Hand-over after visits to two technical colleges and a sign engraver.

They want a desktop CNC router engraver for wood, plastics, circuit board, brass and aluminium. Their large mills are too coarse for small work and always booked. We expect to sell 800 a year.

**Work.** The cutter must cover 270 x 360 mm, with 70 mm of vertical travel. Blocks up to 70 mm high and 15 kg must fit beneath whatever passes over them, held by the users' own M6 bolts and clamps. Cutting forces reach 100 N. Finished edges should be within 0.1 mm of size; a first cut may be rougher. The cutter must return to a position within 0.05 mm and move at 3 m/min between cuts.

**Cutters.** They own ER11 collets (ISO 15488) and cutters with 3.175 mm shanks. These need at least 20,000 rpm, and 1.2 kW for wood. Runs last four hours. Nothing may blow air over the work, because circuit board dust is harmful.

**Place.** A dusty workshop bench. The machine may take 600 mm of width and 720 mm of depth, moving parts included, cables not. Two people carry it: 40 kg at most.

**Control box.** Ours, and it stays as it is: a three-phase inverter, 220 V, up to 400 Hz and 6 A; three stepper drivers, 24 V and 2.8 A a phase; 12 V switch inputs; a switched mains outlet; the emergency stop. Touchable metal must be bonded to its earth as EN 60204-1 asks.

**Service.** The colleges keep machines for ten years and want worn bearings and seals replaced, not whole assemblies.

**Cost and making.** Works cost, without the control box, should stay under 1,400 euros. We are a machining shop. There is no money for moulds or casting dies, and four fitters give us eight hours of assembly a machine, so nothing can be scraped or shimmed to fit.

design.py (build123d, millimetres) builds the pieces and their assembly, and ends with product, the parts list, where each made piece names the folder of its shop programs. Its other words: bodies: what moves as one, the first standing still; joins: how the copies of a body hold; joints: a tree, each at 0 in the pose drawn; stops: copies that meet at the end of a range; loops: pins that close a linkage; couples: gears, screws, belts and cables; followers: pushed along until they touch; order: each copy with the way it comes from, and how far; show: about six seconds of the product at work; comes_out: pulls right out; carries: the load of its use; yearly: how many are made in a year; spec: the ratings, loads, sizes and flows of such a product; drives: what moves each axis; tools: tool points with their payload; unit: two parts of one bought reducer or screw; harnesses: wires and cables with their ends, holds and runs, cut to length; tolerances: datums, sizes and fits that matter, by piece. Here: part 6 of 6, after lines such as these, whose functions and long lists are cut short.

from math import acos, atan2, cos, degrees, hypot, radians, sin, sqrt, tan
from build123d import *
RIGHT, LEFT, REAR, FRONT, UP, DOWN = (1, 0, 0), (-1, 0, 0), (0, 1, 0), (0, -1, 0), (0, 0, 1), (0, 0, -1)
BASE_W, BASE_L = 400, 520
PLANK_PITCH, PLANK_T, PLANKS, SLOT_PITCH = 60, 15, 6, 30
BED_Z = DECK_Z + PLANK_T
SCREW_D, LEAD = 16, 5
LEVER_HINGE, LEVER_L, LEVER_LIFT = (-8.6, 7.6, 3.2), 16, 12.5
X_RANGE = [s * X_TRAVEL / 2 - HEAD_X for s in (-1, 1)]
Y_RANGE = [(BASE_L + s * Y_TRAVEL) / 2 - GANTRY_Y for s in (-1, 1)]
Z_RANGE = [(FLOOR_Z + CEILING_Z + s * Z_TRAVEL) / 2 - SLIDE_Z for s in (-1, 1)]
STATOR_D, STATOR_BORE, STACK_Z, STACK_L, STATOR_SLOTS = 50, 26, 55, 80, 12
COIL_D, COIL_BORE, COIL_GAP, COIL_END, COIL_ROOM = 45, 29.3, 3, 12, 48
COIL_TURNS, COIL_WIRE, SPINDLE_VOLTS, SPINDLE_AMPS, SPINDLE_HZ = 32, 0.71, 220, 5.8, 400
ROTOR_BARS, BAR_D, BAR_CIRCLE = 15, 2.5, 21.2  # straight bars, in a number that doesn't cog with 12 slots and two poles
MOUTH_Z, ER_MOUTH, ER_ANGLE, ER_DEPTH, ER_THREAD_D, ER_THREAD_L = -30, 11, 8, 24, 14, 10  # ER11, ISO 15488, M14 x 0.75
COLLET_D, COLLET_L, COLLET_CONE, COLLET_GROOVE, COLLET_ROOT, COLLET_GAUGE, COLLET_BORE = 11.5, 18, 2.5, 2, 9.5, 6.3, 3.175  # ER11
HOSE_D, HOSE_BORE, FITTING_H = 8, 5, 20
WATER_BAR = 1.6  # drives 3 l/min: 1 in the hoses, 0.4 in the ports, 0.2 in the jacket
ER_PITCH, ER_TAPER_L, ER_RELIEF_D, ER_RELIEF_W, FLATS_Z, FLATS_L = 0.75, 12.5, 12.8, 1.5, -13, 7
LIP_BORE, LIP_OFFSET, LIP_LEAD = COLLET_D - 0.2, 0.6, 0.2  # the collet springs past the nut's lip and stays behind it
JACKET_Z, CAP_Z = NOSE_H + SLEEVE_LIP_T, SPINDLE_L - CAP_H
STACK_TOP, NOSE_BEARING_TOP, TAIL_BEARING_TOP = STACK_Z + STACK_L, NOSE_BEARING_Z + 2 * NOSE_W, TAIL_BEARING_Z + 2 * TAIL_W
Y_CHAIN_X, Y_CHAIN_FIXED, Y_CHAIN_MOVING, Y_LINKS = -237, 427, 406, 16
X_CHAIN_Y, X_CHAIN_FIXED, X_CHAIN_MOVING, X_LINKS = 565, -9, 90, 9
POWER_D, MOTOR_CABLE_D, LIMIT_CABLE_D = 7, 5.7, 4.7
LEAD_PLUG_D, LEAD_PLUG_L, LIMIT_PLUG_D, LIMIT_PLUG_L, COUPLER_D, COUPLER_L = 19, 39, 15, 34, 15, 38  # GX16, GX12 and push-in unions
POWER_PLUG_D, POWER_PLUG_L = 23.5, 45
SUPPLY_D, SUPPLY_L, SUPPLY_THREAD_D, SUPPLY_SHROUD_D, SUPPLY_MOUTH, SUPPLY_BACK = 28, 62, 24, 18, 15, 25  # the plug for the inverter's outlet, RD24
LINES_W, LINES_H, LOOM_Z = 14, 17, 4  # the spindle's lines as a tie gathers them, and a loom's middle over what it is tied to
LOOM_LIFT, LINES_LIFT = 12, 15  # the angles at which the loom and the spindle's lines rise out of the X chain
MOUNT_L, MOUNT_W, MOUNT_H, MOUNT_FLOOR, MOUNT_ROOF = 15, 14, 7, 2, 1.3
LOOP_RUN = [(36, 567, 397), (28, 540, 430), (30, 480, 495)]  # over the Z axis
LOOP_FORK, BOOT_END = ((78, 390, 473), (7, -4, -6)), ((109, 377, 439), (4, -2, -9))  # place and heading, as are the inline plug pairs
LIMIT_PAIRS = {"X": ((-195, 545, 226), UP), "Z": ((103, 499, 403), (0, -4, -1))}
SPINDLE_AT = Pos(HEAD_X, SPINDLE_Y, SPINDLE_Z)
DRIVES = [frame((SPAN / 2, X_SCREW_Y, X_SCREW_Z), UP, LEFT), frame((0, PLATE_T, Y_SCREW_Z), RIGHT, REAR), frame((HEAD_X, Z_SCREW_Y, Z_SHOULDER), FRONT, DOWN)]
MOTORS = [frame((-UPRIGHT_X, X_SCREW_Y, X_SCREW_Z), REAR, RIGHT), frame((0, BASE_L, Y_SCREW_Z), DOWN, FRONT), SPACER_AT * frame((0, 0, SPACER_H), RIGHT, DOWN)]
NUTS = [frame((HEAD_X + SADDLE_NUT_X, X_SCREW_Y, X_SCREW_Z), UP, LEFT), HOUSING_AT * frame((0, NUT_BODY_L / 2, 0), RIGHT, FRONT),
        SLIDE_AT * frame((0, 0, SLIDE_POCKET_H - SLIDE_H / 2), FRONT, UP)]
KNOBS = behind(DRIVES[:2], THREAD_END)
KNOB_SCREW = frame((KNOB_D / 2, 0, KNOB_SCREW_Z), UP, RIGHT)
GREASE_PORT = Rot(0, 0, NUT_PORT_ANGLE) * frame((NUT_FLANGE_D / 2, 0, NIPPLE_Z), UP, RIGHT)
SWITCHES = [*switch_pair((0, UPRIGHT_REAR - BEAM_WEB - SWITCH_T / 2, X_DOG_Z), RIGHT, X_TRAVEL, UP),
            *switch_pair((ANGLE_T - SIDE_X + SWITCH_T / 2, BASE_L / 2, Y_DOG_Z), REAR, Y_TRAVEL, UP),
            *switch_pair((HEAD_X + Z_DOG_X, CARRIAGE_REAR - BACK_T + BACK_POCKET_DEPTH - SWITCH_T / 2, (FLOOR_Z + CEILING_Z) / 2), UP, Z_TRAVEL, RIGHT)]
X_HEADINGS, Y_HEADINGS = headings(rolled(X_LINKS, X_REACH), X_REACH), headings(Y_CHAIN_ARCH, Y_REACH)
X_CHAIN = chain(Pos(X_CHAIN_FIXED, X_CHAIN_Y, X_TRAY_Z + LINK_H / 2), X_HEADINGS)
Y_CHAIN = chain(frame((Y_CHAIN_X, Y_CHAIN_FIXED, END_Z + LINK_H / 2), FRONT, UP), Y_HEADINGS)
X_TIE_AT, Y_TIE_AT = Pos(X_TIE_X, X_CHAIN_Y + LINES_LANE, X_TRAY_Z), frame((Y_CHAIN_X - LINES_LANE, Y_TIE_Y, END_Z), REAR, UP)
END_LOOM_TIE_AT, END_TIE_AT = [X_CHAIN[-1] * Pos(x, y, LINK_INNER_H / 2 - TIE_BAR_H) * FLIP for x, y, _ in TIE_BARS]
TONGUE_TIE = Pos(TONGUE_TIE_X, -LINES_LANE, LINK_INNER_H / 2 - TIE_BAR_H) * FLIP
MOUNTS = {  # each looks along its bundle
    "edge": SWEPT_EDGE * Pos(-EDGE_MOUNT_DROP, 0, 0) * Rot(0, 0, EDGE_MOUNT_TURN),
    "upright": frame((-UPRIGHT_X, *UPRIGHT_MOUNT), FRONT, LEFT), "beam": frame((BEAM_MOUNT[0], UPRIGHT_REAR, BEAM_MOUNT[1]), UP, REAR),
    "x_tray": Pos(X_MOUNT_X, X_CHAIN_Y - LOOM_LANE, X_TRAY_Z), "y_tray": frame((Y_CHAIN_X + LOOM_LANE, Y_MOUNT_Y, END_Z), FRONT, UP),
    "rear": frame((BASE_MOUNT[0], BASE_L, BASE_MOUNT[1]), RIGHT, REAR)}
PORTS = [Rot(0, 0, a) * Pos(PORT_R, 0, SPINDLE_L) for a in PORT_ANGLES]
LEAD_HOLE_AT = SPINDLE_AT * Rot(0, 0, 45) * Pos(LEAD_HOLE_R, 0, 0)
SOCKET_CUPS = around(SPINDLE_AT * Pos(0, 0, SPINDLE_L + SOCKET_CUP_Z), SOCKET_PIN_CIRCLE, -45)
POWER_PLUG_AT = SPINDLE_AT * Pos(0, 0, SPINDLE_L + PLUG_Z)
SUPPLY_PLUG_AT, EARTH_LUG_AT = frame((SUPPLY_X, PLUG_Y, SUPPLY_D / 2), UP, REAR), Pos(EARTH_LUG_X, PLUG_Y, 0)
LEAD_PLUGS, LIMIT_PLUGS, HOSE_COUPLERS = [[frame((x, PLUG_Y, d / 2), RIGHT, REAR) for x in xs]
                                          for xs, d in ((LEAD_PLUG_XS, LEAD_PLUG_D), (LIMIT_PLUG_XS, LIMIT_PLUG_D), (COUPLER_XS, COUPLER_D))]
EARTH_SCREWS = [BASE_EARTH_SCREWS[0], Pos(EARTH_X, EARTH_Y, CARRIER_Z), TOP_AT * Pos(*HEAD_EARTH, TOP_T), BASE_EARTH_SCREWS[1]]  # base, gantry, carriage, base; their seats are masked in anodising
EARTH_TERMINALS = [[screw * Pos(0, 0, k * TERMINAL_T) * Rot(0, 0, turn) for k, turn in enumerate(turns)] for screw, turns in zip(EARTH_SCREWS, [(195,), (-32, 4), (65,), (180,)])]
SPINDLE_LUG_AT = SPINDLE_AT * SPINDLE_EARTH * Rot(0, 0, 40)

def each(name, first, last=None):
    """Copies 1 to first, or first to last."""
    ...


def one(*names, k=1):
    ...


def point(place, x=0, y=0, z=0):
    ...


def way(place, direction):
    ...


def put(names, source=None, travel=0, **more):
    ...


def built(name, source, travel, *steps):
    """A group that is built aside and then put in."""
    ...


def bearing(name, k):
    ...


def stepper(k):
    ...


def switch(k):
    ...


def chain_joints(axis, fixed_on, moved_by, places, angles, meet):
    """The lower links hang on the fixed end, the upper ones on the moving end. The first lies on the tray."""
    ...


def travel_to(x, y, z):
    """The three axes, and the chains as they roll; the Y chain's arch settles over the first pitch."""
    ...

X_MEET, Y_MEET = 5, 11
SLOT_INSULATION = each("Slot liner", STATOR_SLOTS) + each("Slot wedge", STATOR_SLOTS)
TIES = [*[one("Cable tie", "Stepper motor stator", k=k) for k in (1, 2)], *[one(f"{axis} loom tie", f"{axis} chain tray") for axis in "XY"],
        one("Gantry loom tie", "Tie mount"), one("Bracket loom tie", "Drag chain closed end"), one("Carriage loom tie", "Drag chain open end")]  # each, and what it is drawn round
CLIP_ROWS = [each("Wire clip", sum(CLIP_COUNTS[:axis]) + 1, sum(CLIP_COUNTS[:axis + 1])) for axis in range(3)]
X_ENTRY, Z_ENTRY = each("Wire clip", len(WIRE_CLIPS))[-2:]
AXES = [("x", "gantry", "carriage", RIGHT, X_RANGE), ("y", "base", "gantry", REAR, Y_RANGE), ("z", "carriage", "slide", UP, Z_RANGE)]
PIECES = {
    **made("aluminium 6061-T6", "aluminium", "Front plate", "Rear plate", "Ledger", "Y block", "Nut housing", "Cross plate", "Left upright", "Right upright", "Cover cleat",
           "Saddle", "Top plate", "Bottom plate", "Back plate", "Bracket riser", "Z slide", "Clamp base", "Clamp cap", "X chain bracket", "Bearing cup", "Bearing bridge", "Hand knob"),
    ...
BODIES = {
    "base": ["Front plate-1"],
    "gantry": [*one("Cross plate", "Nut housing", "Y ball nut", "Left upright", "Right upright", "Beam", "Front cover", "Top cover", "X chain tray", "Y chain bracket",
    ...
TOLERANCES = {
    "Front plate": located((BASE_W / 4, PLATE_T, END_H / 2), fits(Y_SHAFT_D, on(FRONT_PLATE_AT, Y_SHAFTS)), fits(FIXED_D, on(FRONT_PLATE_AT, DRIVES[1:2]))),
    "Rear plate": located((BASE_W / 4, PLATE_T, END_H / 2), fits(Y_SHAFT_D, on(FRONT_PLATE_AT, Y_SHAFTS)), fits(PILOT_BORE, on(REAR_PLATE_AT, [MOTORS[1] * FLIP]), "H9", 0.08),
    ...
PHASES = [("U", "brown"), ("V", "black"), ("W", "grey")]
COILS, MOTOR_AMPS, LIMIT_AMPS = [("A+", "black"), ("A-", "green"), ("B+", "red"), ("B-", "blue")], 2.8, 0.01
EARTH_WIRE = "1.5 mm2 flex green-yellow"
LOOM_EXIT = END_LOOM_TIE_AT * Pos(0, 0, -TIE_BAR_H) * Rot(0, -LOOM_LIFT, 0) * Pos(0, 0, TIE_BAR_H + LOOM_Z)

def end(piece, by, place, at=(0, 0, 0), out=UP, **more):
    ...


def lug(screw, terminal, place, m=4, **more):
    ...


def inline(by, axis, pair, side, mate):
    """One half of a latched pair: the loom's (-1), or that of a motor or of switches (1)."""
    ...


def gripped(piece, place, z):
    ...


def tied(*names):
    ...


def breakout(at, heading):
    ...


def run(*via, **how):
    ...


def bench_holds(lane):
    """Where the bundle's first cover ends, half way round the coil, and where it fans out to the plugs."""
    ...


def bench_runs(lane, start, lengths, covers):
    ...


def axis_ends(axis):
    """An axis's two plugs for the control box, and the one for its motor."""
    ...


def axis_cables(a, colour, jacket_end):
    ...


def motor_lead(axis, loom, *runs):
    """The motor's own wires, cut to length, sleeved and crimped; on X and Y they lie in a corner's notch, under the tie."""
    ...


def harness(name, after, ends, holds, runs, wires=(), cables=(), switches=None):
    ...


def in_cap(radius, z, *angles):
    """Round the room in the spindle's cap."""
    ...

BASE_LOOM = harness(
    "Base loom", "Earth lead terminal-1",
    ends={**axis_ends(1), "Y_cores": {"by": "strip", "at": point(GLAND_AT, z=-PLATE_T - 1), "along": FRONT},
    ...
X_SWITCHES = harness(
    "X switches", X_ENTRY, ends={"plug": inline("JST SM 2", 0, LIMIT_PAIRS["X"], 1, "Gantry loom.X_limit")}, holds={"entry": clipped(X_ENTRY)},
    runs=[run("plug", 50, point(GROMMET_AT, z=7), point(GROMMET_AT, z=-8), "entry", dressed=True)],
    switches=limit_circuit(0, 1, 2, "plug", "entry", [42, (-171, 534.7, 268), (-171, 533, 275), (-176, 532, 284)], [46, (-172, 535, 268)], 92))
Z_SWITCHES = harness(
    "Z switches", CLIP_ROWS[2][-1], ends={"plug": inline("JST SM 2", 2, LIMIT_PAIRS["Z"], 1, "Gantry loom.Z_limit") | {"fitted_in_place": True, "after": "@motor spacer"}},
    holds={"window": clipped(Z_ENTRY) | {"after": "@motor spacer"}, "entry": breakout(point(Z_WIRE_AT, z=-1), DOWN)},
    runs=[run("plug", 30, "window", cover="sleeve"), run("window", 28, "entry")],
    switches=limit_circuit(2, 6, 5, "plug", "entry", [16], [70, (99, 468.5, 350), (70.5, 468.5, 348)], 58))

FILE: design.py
# Long enough to be soldered with the cap held off; they coil into its room as it goes on
WINDING_LEADS = harness(
    "Winding leads", "Spindle earth screw-1",
    ends={"winding": end("Stator winding-1", "lead", LEAD_HOLE_AT, (0, 0, STACK_TOP + COIL_GAP + COIL_END - 0.5)),
          "jacket_PE": lug("Spindle earth screw-1", "Spindle earth terminal-1", SPINDLE_LUG_AT, 3),
          **{f"pin{k}": end("Spindle socket insert-1", "solder", cup, out=DOWN) for k, cup in enumerate(SOCKET_CUPS, 1)}},
    holds={"sleeve": {"by": "Lead sleeve-1", "at": point(LEAD_HOLE_AT, z=CAP_Z - 2), "along": UP}},
    runs=[run("winding", 24, "sleeve"), run("sleeve", 62, *in_cap(13, 6, 100, 150, 200, 245), "pin1"), run("sleeve", 66, *in_cap(13, 8, 10, -40, -90), *in_cap(7, 3, -150), "pin2"),
          run("sleeve", 70, *in_cap(14.5, 10, 10, -40, -90, -140, -180), "pin3"), run("jacket_PE", 62, *in_cap(10, 2, 30, 80), *in_cap(14, 2, 130, 180, 220), "pin4")],
    wires=[*[[net, f"winding.{k}", f"pin{k}.1", f"0.75 mm2 PTFE {colour}", SPINDLE_AMPS] for k, (net, colour) in enumerate(PHASES, 1)],
           ["PE", "jacket_PE.1", "pin4.1", "0.75 mm2 PTFE green-yellow"]])

# Drawn through the chains from the bench, the small plugs and the lugs first. The jacket of the Z switches' cable ends beyond the last tie:
# its cores turn back to the carriage in one sleeve with the earth wire.
GANTRY_LOOM = harness(
    "Gantry loom", "Limit plug-3",
    ends={**axis_ends(0), **axis_ends(2), **{f"{a}_limit": inline("JST SM 2", "XYZ".index(a), pair, -1, f"{a} switches.plug") for a, pair in LIMIT_PAIRS.items()},
          "base_PE": lug("Earth screw-4", "Earth terminal-5", EARTH_TERMINALS[3][0], after="Earth screw-4"),
          "gantry_PE": lug("Earth screw-2", "Earth terminal-2", EARTH_TERMINALS[1][0], after="Earth screw-2"),
          "onward_PE": lug("Earth screw-2", "Earth terminal-3", EARTH_TERMINALS[1][1], after="Earth screw-2"),
          "Z_cores": {"by": "strip", "body": "carriage", "at": point(LOOM_EXIT, 10), "along": way(LOOM_EXIT, RIGHT)},
          "head_PE": lug("Earth screw-3", "Earth terminal-4", EARTH_TERMINALS[2][0])},
    holds={**tied("y_tray", "upright", "beam", "x_tray"), "carriage": {"tie": "Drag chain open end-1", "at": point(LOOM_EXIT), "along": way(LOOM_EXIT, LEFT)},
           **bench_holds(1), "knee": breakout((-208, 523, 161), (1, 2, 4)), "head": breakout((88, 530, 403), (2, -1, 0))},
    runs=[run("fan", 100, "X_driver"), run("fan", 108, "Z_driver"), run("fan", 106, "X_input"), run("fan", 103, "Z_input"),
          *bench_runs(1, "y_tray", (492, 343), ("ties", "braid")), run("base_PE", 72, (-208, 526, 33), (-218, 512, 33), "y_tray"),
          run("y_tray", 630, "upright", chain=True),
          run("upright", 118, (-240, 486, 140), (-238, 489, 170), "X_motor"), run("upright", 70, (-234, 486, 112), (-245, 472, 107), "gantry_PE"),
          run("upright", 85, (-224, 500, 126), "knee"), run("onward_PE", 122, (-250, 480, 104), (-222, 503, 116), "knee"),
          run("knee", 61, "X_limit"), run("knee", 85, "beam"), run("beam", 115, (-166, 553, 288), "x_tray"),
          run("x_tray", 407, "carriage", chain=True),
          run("carriage", 98, (58, 552, 400), "Z_motor"), run("carriage", 10, "Z_cores"),
          run("Z_cores", 55, (62, 557, 389), (60, 550, 401), (72, 538, 403), "head", cover="sleeve", dressed=True),
          run("head", 27, "Z_limit"), run("head", 80, (96, 510, 396), (95, 488, 380), "head_PE")],
    wires=[["PE", "base_PE.1", "gantry_PE.1", EARTH_WIRE], ["PE", "onward_PE.1", "head_PE.1", EARTH_WIRE],
           ["ZLIM", "Z_cores.1", "Z_limit.1", "0.25 mm2 brown", LIMIT_AMPS], ["0V", "Z_cores.2", "Z_limit.2", "0.25 mm2 blue", LIMIT_AMPS]],
    cables=axis_cables("X", "blue", "X_limit") + axis_cables("Z", "red", "Z_cores"))

# Drawn through the chains beside the loom, and changed without it. The spindle's plug doesn't pass a link, and is soldered on afterwards.
SPINDLE_LINES = harness(
    "Spindle lines", "Hose coupler-2",
    ends={"inverter": end("Supply plug pins-1", "M23 4", SUPPLY_PLUG_AT, (0, 0, SUPPLY_L), drawn="Supply plug-1", amps=16),
          "spindle": end("Spindle socket-1", "GX20 4", POWER_PLUG_AT, (0, 0, POWER_PLUG_L), drawn="Power plug-1", amps=10, fitted_in_place=True, after="Power plug-1"),
          **{name: end(f"Hose coupler-{k}", "fitting", HOSE_COUPLERS[k - 1], (0, 0, COUPLER_L)) for k, name in enumerate(("pump", "tank"), 1)},
          **{name: end(f"Hose fitting-{k}", "fitting", SPINDLE_AT * PORTS[k - 1], (0, 0, FITTING_H)) for k, name in enumerate(("inlet", "outlet"), 1)}},
    holds={**{name: gripped(tie, place, z + LINES_H / 2) | {"along": along, "after": tie} for name, tie, place, z, along in (
               ("y_tray", "Y loom tie-1", Y_TIE_AT, 0, FRONT), ("bracket", "Bracket loom tie-1", Y_CHAIN[-1] * TONGUE_TIE, 0, FRONT),
               ("edge", "Gantry loom tie-1", MOUNTS["edge"], MOUNT_H, way(MOUNTS["edge"], RIGHT)), ("x_tray", "X loom tie-1", X_TIE_AT, 0, RIGHT),
               ("carriage", "Carriage loom tie-1", END_TIE_AT, 0, way(END_TIE_AT * Rot(0, -LINES_LIFT, 0), LEFT)))},
           **bench_holds(0), "fork": breakout(*LOOP_FORK), "boot": breakout(*BOOT_END)},
    runs=[run("fan", 108, "inverter"), run("fan", 140, "pump"), run("fan", 148, "tank"),
          *bench_runs(0, "y_tray", (533, 410), ("white spiral", "ties")), run("y_tray", 650, "bracket", chain=True),
          run("bracket", 134, (-236, 505, 134), "edge", 150, (-190, 568, 268), "x_tray"), run("x_tray", 464, "carriage", chain=True),
          run("carriage", 305, *LOOP_RUN, "fork", 48.6, "boot", cover="white spiral"), run("boot", 19.7, "spindle", cover="shrink"),
          run("fork", 91, "inlet"), run("fork", 95, "outlet")],
    cables=[{"kind": "black 4x0.75 screened chain cable, 600 V", "d": POWER_D, "from": "inverter", "to": "spindle",
             "cores": [*[[net, str(pin), str(pin), core, SPINDLE_AMPS] for pin, (net, core) in enumerate(PHASES, 1)], ["PE", "4", "4", "green-yellow"]]},
            *[{"kind": f"clear PU hose {HOSE_D}x{HOSE_BORE}", "d": HOSE_D, "from": source, "to": port} for source, port in (("pump", "inlet"), ("tank", "outlet"))]])

HARNESSES = [
    motor_lead(1, "Base loom", ("motor", 43, "tie", 32, "plug")), BASE_LOOM, X_SWITCHES, motor_lead(0, "Gantry loom", ("motor", 43, "tie", 30, "plug")),
    Z_SWITCHES, motor_lead(2, "Gantry loom", ("motor", 62, (92, 492, 460), "plug")), WINDING_LEADS, GANTRY_LOOM, SPINDLE_LINES,
]


def screw_set(axis, nipple):
    return put(one(f"{axis} ball screw", f"{axis} ball nut")), put(nipple, way(NUTS["XYZ".index(axis)] * GREASE_PORT, UP), 8)


def far_bearing(k, source):
    return put(bearing("Floating", k), source, 30), put(f"Bearing circlip-{k}", source, 25)


def fixed_pair(k, source):
    return (put(bearing("Fixed", 2 * k - 1), source, 15), put(bearing("Fixed", 2 * k), source, 15), put(f"Bearing retainer-{k}", source, 5),
            put(each("Retainer screw", 4 * k - 3, 4 * k), source, 12))


def knob_end(k, source):
    return (put(f"Bearing spacer-{k}", source, 25), put(f"Lock nut-{k}", source, 20), put(f"Hand knob-{k}", source, 12),
            put(f"Knob set screw-{k}", way(KNOBS[k - 1] * KNOB_SCREW, UP), 12))


def motor_end(k, source):
    """The coupling is clamped on the motor first: that hub ends up inside the plate."""
    return (*built(f"motor {k}", source, 45, put(stepper(k)), put(f"Coupling-{k}", way(MOTORS[k - 1], UP), 20)),
            put(each("Motor screw", 4 * k - 3, 4 * k), source, 70))


def bridge(k, source):
    return (*built(f"bridge {k}", source, 10, put(f"Bearing bridge-{k}"), put(each("Bridge dowel", 2 * k - 1, 2 * k), way(DRIVES[k - 1], UP), 8)),
            put(each("Bridge screw", 2 * k - 1, 2 * k), source, 45))


def y_block(k):
    return built(f"y block {k}", REAR, 130, put(f"Y block-{k}"), put(f"Y ball bush-{k}", FRONT, 75), put(f"Y bush circlip-{2 * k - 1}", FRONT, 15),
                 put(f"Y bush circlip-{2 * k}", REAR, 15), *([put("Switch dog-2", LEFT, 8)] if k == 1 else []))


def locked(screws, first, source):
    """Screws with their washers, whose numbers begin at first."""
    last = first + len(screws) - 1
    return put(each("Plain washer", first, last), source, 4), put(each("Spring lock washer", first, last), source, 4), put(screws, source, 12)


def earthed(k, terminals):
    source = way(EARTH_SCREWS[k - 1], UP)
    return *[put(f"Earth terminal-{t}", source, 5) for t in terminals], *locked([f"Earth screw-{k}"], 16 + k, source)


def mounted(name, nut=None):
    k, source = [*MOUNTS].index(name) + 1, way(MOUNTS[name], UP)
    return put(f"Tie mount-{k}", source, 5), put(f"Tie mount screw-{k}", source, 18), *([put(f"Tie mount nut-{nut}", DOWN, 8)] if nut else [])


def axis_plugs(k):
    return [put(one(name, f"{name} insert", k=k), REAR, 20) for name in ("Lead plug", "Limit plug")]


def plank(k):
    return built(f"plank {k}", UP, 20, put(f"Bed plank-{k}"), put(f"Bed nut-{k}", FRONT, 35), put(f"Bed nut-{2 * PLANKS + 1 - k}", REAR, 35))


BASE_ORDER = [
    put("Front plate-1"), *fixed_pair(2, REAR), put("Ledger-1", REAR, 10), put(each("Ledger screw", 4), FRONT, 30),
    *built("y screw set", REAR, 40, *screw_set("Y", "Y grease nipple-1"), put("Nut housing-1", FRONT, 460), put(each("Flange screw", 5, 8), REAR, 25), *far_bearing(2, REAR)),
    *knob_end(2, FRONT), put(each("Y shaft", 2), REAR, 10), put(each("Shaft screw", 2), FRONT, 25), put(each("Y buffer", 2), REAR, 500),
    *y_block(1), *y_block(2), put(each("Y buffer", 3, 4), REAR, 10),
    *built("rear end", REAR, 60, put("Rear plate-1"), *bridge(2, FRONT), put("Ledger-2", FRONT, 10), put(each("Ledger screw", 5, 8), REAR, 30)),
    put(each("Shaft screw", 3, 4), REAR, 25), *motor_end(2, REAR), put("Cable tie-2", in_place="tied"),
    *built("left side", LEFT, 50, put("Left side member-1"), put("Y chain tray-1", LEFT, 10), *locked(each("Tray screw", 3), 9, LEFT), put(each("Tray nut", 3), RIGHT, 8),
           put(switch(3), RIGHT, 10), put(switch(4), RIGHT, 10), put(each("Switch screw", 5, 8), RIGHT, 14), put(each("Switch nut", 5, 8), LEFT, 8),
           put(CLIP_ROWS[1], RIGHT, 5), *mounted("y_tray", nut=2)),
    put("Right side member-1", RIGHT, 50), *locked(each("Side member screw", 4), 5, DOWN), *[put(one("Foot", "Foot stud", k=k), DOWN, 15) for k in range(1, 5)],
    put("Cable gland-1", REAR, 10), *mounted("rear"), *axis_plugs(2), put("Earth lead terminal-1", REAR, 20), *earthed(1, [1]),
    put("Cross plate-1", UP, 40), put(each("Block screw", 8), UP, 30), put(each("Housing screw", 4), UP, 20),
]
GANTRY_ORDER = [
    *built("right upright", RIGHT, 10, put("Right upright-1"), *fixed_pair(1, LEFT), put(each("Cover cleat", 3, 4), LEFT, 10), put(each("Cleat screw", 5, 8), LEFT, 20)),
    put(each("Upright screw", 5, 8), RIGHT, 30), put(each("X shaft", 2), LEFT, 10), put(each("Shaft screw", 5, 6), RIGHT, 25), put(each("X buffer", 2), LEFT, 415),
    *built("saddle", LEFT, 380, put("Saddle-1"), put(each("Saddle dowel", 2), DOWN, 8), put(each("Saddle dowel", 3, 4), UP, 8), put(each("X ball bush", 2), RIGHT, 75),
           put(each("X bush circlip", 2), LEFT, 8), put(each("X bush circlip", 3, 4), RIGHT, 8), put("Switch dog-1", REAR, 8),
           *built("x screw set", RIGHT, 360, *screw_set("X", "Grease nipple-1")), put(each("Flange screw", 4), RIGHT, 35), *far_bearing(1, LEFT)),
    *knob_end(1, RIGHT), put(each("X buffer", 3, 4), LEFT, 20),
    *built("beam", REAR, 20, put("Beam-1"), put(switch(1), FRONT, 10), put(switch(2), FRONT, 10), put(each("Switch screw", 4), FRONT, 14), put(each("Switch nut", 4), REAR, 8),
           put("Grommet-1", REAR, 8), put([*CLIP_ROWS[0], X_ENTRY], FRONT, 5), put("X chain tray-1", REAR, 10), *locked(each("Tray screw", 4, 6), 12, REAR),
           *mounted("beam"), *mounted("x_tray", nut=1)),
    put(each("Beam screw", 5, 8), RIGHT, 30),
    *built("left upright", LEFT, 60, put("Left upright-1"), *bridge(1, RIGHT), put(each("Cover cleat", 2), RIGHT, 10), put(each("Cleat screw", 4), RIGHT, 20)),
    put(each("Upright screw", 4), LEFT, 30), put(each("Shaft screw", 7, 8), LEFT, 25), put(each("Beam screw", 4), LEFT, 30), *motor_end(1, LEFT),
    put("Y chain bracket-1", LEFT, 10), *locked(each("Y bracket screw", 2), 15, LEFT), *mounted("edge"), *mounted("upright"),
    put("Cable tie-1", in_place="tied"), put("Hole plug-1", RIGHT, 15),
    put("Front cover-1", FRONT, 40), put(each("Cover lock washer", 4), FRONT, 4), put(each("Cover screw", 4), FRONT, 12),
]
HEAD_ORDER = [  # the plates go onto the saddle's dowels one after the other
    {"group": "z axis", "steps": [
        put("Bottom plate-1"), put(each("Z shaft", 2), UP, 8), put(each("Z shaft screw", 2), DOWN, 20),
        *built("slide", UP, 175, put("Z slide-1"), put(each("Z ball bush", 2), UP, 65), put(each("Z bush circlip", 2), DOWN, 12), put(each("Z bush circlip", 3, 4), UP, 12),
               put("Switch dog-3", REAR, 8), put(each("Z buffer", 2), DOWN, 5), put(each("Z buffer", 3, 4), UP, 5),
               *built("z screw set", DOWN, 170, *screw_set("Z", "Grease nipple-2")), put(each("Flange screw", 9, 12), DOWN, 25), *far_bearing(3, DOWN)),
        *built("back plate", REAR, 20, put("Back plate-1"), put(switch(5), FRONT, 10), put(switch(6), FRONT, 10), put(each("Z switch nut", 4), REAR, 5),
               put(each("Z switch screw", 4), FRONT, 14), put(CLIP_ROWS[2], FRONT, 5)),
        put(each("Back plate screw", 2), DOWN, 22)]},
    put("@z axis", path=[[0, 0, -8], [0, -90, 0]]), put(each("Saddle screw", 4), DOWN, 24),
    *built("top plate", UP, 45, put("Bearing cup-1"), put(bearing("Fixed", 6), UP, 12), put(bearing("Fixed", 5), UP, 12), put("Top plate-1", UP, 5),
           put(each("Cup screw", 4), DOWN, 22), put("Wire sleeve-1", UP, 15)),
    put(each("Saddle screw", 5, 8), UP, 24), put(each("Back plate screw", 3, 4), UP, 22), put("Shaft set screw-1", LEFT, 10), put("Shaft set screw-2", RIGHT, 10),
    put("Bearing spacer-3", UP, 28), put("Lock nut-3", UP, 25), put("Coupling-3", UP, 15), *earthed(3, [4]),
    *built("motor spacer", UP, 42, put("Motor spacer-1"), put(each("Spacer dowel", 2), DOWN, 8), put(Z_ENTRY, RIGHT, 5)),
    put(stepper(3), UP, 25), put(each("Z motor screw", 4), UP, 105),
    put("Side cover-1", LEFT, 5), put("Side cover-2", RIGHT, 5), put(each("Cover screw", 7, 10)[::2], LEFT, 12), put(each("Cover screw", 8, 10)[::2], RIGHT, 12),
    put("Top cover-1", REAR, 60), put(each("Cover lock washer", 5, 6), UP, 4), put(each("Cover screw", 5, 6), UP, 12),
    put("Bracket riser-1", LEFT, 25), put("X chain bracket-1", LEFT, 25), put(each("X bracket screw", 2), UP, 20),
]
BED_ORDER = [*[step for k in range(1, PLANKS + 1) for step in plank(k)], put(each("Bed screw", 2 * PLANKS), DOWN, 25), put(each("Bed lip", 2), UP, 20), *locked(each("Lip screw", 4), 1, UP)]
SPINDLE_ORDER = [
    put("Clamp base-1", FRONT, 10), put(each("Clamp base screw", 4), FRONT, 55),
    *built("spindle", FRONT, 40, put("Water jacket-1"),
           *built("stator", DOWN, 140, put("Stator stack-1"), put(each("Slot liner", STATOR_SLOTS), UP, 90),
                  put("Stator winding-1", in_place="wound"), put(each("Slot wedge", STATOR_SLOTS), UP, 105)),
           put("Stator ring-1", DOWN, 45), put("Jacket O-ring-1", DOWN, 28), put("Jacket O-ring-2", UP, 10), put("Long baffle-1", LEFT, 8), put("Short baffle-1", RIGHT, 8),
           put("Spindle sleeve-1", DOWN, 165), put("Wave washer-1", DOWN, 160),
           *built("rotor", DOWN, 160, put("Spindle shaft-1"),
                  *built("cage", UP, 125, put("Rotor stack-1"), put(each("Rotor bar", ROTOR_BARS), UP, 90), put("Rotor end ring-1", DOWN, 10), put("Rotor end ring-2", UP, 10)),
                  put("Tail spacer-1", UP, 40),  # the rotor is balanced now, cold and on its bare seats, to G2.5 in both end rings; the bearings go on last
                  put(bearing("Tail", 1), UP, 20), put(bearing("Tail", 2), UP, 14), put("Tail nut-1", UP, 8),
                  *built("nose", DOWN, 70, put("Spindle nose-1"), put(bearing("Nose", 2), DOWN, 25), put(bearing("Nose", 1), DOWN, 15),
                         put("Nose cover-1", DOWN, 5), put(each("Nose cover screw", 4), DOWN, 12)),
                  put("Spindle lock nut-1", DOWN, 35)),
           put("Lead sleeve-1", UP, 25), put("Spindle earth terminal-1", UP, 5), put("Spindle earth lock washer-1", UP, 4), put("Spindle earth screw-1", UP, 12),
           put(each("Port O-ring", 2), UP, 5),
           *built("cap", UP, 10, put("Spindle cap-1"), put(each("Hose fitting", 2), UP, 8), put(one("Spindle socket", "Spindle socket insert"), UP, 15)),
           put(each("Spindle cap screw", 4), UP, 32), *built("collet", DOWN, 20, put("Collet nut-1"), put("Collet-1", path=[[0, 0, 1.05], [LIP_OFFSET, 0, 0], [0, 0, 15]]))),
    put("Clamp cap-1", FRONT, 40), put(each("Clamp screw", 4), FRONT, 40),
]
LOOM_ORDER = [
    *[put(link, in_place="opened") for link in ["Drag chain fixed end-1", *each("Drag chain link", X_LINKS), "Drag chain open end-1",  # snapped together: the cheeks spring over the studs
                                                "Drag chain fixed end-2", *each("Drag chain link", X_LINKS + 1, X_LINKS + Y_LINKS), "Drag chain closed end-1"]],
    put(each("Fixed end screw", 4), UP, 30), put(each("Chain end nut", 4), DOWN, 6), put(each("Chain end nut", 5, 6), UP, 20),
    put(each("Chain end nut", 7, 8), path=[[0, 0, 8], [0, 40, 0]]), put(each("X moving end screw", 2), DOWN, 12),
    put(each("Y moving end lock washer", 2), DOWN, 4), put(each("Y moving end screw", 2), DOWN, 12),
    *axis_plugs(1), *axis_plugs(3), *earthed(4, [5]), *earthed(2, [2, 3]), put("Earth nut-1", DOWN, 8),
    put(one("Supply plug", "Supply plug pins"), REAR, 20), put(each("Hose coupler", 2), REAR, 20), put(one("Power plug", "Power plug insert"), UP, 15),
    put([tie for tie, _ in TIES[2:]], in_place="tied"),
]

TOOL_PATH = [*[(-8 * k, -8 * k, min(8 * k, 48, 152 - 8 * k)) for k in range(1, 21)],
             *[(round(-130 - 30 * cos(radians(a)), 1), round(-160 - 30 * sin(radians(a)), 1), -8) for a in range(15, 361, 15)],
             *[(-160, -160, 8 * k) for k in range(4)]]
SHOW = [{"move": {**travel_to(*at), "spindle": 250 * k}, "seconds": 0.125, "steady": True} for k, at in enumerate(TOOL_PATH, 1)]

product = {
    "name": "Desktop CNC router 3040 with a water-cooled spindle",
    "yearly": 800,
    "pieces": PIECES,
    "bodies": BODIES,
    "joins": [
        *[[f"Coupling-{k}", shaft, "clamp"] for k, axis in enumerate("XYZ", 1) for shaft in (f"{axis} ball screw-1", f"Stepper motor shaft-{k}")],
        *[[f"X buffer-{k}", f"X shaft-{shaft}", "press"] for k, shaft in enumerate((1, 2, 1, 2), 1)],
        *[[f"Y buffer-{k}", f"Y shaft-{shaft}", "press"] for k, shaft in enumerate((1, 2, 2, 1), 1)],
        *[[f"Z buffer-{k}", f"Z ball bush-{bush}", "glue"] for k, bush in enumerate((1, 2, 1, 2), 1)],
        *[[f"Switch dog-{k}", block, "press"] for k, block in enumerate(one("Saddle", "Y block", "Z slide"), 1)],
        *[[f"Bridge dowel-{k}", f"Bearing bridge-{(k + 1) // 2}", "press"] for k in range(1, 5)],
        *[[pin, "Saddle-1", "press"] for pin in each("Saddle dowel", 4)], *[[pin, "Motor spacer-1", "press"] for pin in each("Spacer dowel", 2)],
        ["Clamp cap-1", "Spindle sleeve-1", "clamp"], ["Clamp base-1", "Spindle sleeve-1", "clamp"],
        ["Stator stack-1", "Water jacket-1", "press"],  # shrunk, the bare jacket at 150 C
        ["Rotor stack-1", "Spindle shaft-1", "press"],  # shrunk on at 320 C, before it is varnished
        *[[bar, ring, "solder"] for bar in each("Rotor bar", ROTOR_BARS) for ring in each("Rotor end ring", 2)],  # hard silver solder, by induction
        *[[bar, "Rotor stack-1", "glue"] for bar in each("Rotor bar", ROTOR_BARS)],  # varnish fills the holes of the soldered cage, so that no bar shifts after balancing
        ["Collet-1", "Collet nut-1", "snap"],
        # Dipped in varnish and baked
        *[[paper, "Stator stack-1", "glue"] for paper in SLOT_INSULATION], *[["Stator winding-1", liner, "glue"] for liner in each("Slot liner", STATOR_SLOTS)],
        ["Long baffle-1", "Water jacket-1", "glue"], ["Short baffle-1", "Water jacket-1", "glue"],
        ["Stator ring-1", "Water jacket-1", "glue"], ["Lead sleeve-1", "Water jacket-1", "glue"], ["Wire sleeve-1", "Top plate-1", "glue"],  # neutral-curing (alkoxy) silicone adhesive
        ["Hole plug-1", "Right upright-1", "press"], *[[*pair, "tie"] for pair in TIES],
        *[[clip, wall, "glue"] for row, wall in zip(CLIP_ROWS, one("Beam", "Left side member", "Back plate")) for clip in row], [X_ENTRY, "Beam-1", "glue"], [Z_ENTRY, "Motor spacer-1", "glue"],
    ],
    "joints": [
        *[{"name": f"{a} axis", "type": "slide", "on": fixed, "moves": moving, "at": point(NUTS["xyz".index(a)]), "axis": along, "range": travel}
          for a, fixed, moving, along, travel in (AXES[1], AXES[0], AXES[2])],
        {"name": "spindle", "type": "hinge", "on": "slide", "moves": "spindle", "at": point(SPINDLE_AT), "axis": DOWN},
        {"name": "collet nut", "type": "screw", "on": "spindle", "moves": "collet nut", "at": point(SPINDLE_AT, z=MOUTH_Z), "axis": DOWN, "pitch": ER_PITCH, "range": [0, 3240], "comes_out": True},
        *[{"name": f"{a} screw", "type": "hinge", "on": fixed, "moves": f"{a} screw", "at": point(drive), "axis": along} for (a, fixed, _, along, _), drive in zip(AXES, DRIVES)],
        *[{"name": f"switch lever {k + 1}", "type": "hinge", "on": AXES[k // 2][1], "moves": f"switch lever {k + 1}", "at": point(place, *LEVER_HINGE), "axis": way(place, DOWN),
           "range": [0, 10.5]} for k, place in enumerate(SWITCHES)],
        *chain_joints("x", "gantry", "carriage", X_CHAIN, X_HEADINGS, X_MEET), *chain_joints("y", "base", "gantry", Y_CHAIN, Y_HEADINGS, Y_MEET),
    ],
    "loops": [{"between": [f"x link {X_MEET}", f"x link {X_MEET + 1}"], "at": point(X_CHAIN[X_MEET]), "axis": REAR},
              {"between": [f"y link {Y_MEET}", f"y link {Y_MEET + 1}"], "at": point(Y_CHAIN[Y_MEET]), "axis": RIGHT}],
    "stops": [{"joint": "x axis", "at": X_RANGE[0], "between": ["X ball bush-1", "X buffer-3"]}, {"joint": "x axis", "at": X_RANGE[1], "between": ["X ball bush-1", "X buffer-1"]},
              {"joint": "y axis", "at": Y_RANGE[0], "between": ["Y ball bush-1", "Y buffer-1"]}, {"joint": "y axis", "at": Y_RANGE[1], "between": ["Y ball bush-1", "Y buffer-4"]},
              {"joint": "z axis", "at": Z_RANGE[0], "between": ["Z buffer-1", "Bottom plate-1"]}, {"joint": "z axis", "at": Z_RANGE[1], "between": ["Z buffer-3", "Top plate-1"]}],
    "couples": [{"follows": f"{a} screw", "drive": f"{a} axis", "ratio": -360 / LEAD, "between": one(f"{a.upper()} ball screw", f"{a.upper()} ball nut"), "unit": True} for a in "xyz"],
    "followers": [{"joint": f"switch lever {k + 1}", "between": [f"Limit switch lever-{k + 1}", f"Switch dog-{k // 2 + 1}"], "toward": -1} for k in range(6)],
    # A third of the steppers' 1.2 N m at full feed and a half at low speed, through a lead of 5 at 90%.
    # Z has no brake. Unpowered, the slide's 52 N turn its screw with 0.04 N m, about half of the motor's detent and the drag of nut and bearings: shaken, it may sink.
    "drives": [*[{"joint": f"{a} axis", "by": one("Stepper motor caps", "Stepper motor shaft", k=k), "rated": 450, "peak": 680, "speed": 67, "brake": False} for k, a in enumerate("xyz", 1)],
               {"joint": "spindle", "by": one("Stator winding", "Rotor stack"), "rated": 0.6, "peak": 0.9, "speed": 144000, "brake": False}],
    "tools": [{"on": "Collet-1", "at": point(SPINDLE_AT, z=MOUTH_Z - COLLET_GAUGE), "payload_kg": 0.05}, {"on": "Bed plank-4", "at": [PLANK_PITCH / 2, BASE_L / 2, BED_Z], "payload_kg": 20}],
    "carries": [{"on": each("Bed plank", PLANKS), "newtons": 200}],
    "tolerances": TOLERANCES,
    "harnesses": HARNESSES,
    "order": BASE_ORDER + GANTRY_ORDER + HEAD_ORDER + BED_ORDER + SPINDLE_ORDER + LOOM_ORDER,
    "show": SHOW,
    "spec": {
        "size": [510, 600, 460],  # without the lines
        "grams": 29000,  # an estimate: dry, without control box and pump
        "volts": SPINDLE_VOLTS, "watts": 1500, "rpm": 60 * SPINDLE_HZ,  # the field's speed, here and in drives: under load the rotor slips behind it
        "mates": [["Spindle shaft-1", "ER11 chuck"], ["Collet-1", "ER11 collet"], ["Collet nut-1", "ER11 nut"], ["Rear plate-1", "NEMA 23 mount"],
                  ["Left upright-1", "NEMA 23 mount"], ["Motor spacer-1", "NEMA 23 mount"], ["Nut housing-1", "nut housing 16"], ["Y shaft-1", "rod LM20"], ["X shaft-1", "rod LM20"]],
        "work": [{"drive": f"{a} axis", "by": "motor", "out": f"{a} axis", "travel": travel, "newtons": 100, "rated": 450} for a, travel in zip("xyz", (300, 400, 80))],
        "loads": [*[{"on": "Collet nut-1", "newtons": 100, "way": along, "at": point(SPINDLE_AT, z=MOUTH_Z)} for along in (RIGHT, REAR, UP)], {"in": "Spindle sleeve-1", "bar": WATER_BAR}],
        "flows": [{"of": "water", "bar": WATER_BAR, "in": point(SPINDLE_AT * PORTS[0], z=10), "out": point(SPINDLE_AT * PORTS[1], z=10), "bore": 3.5}],
    },
}
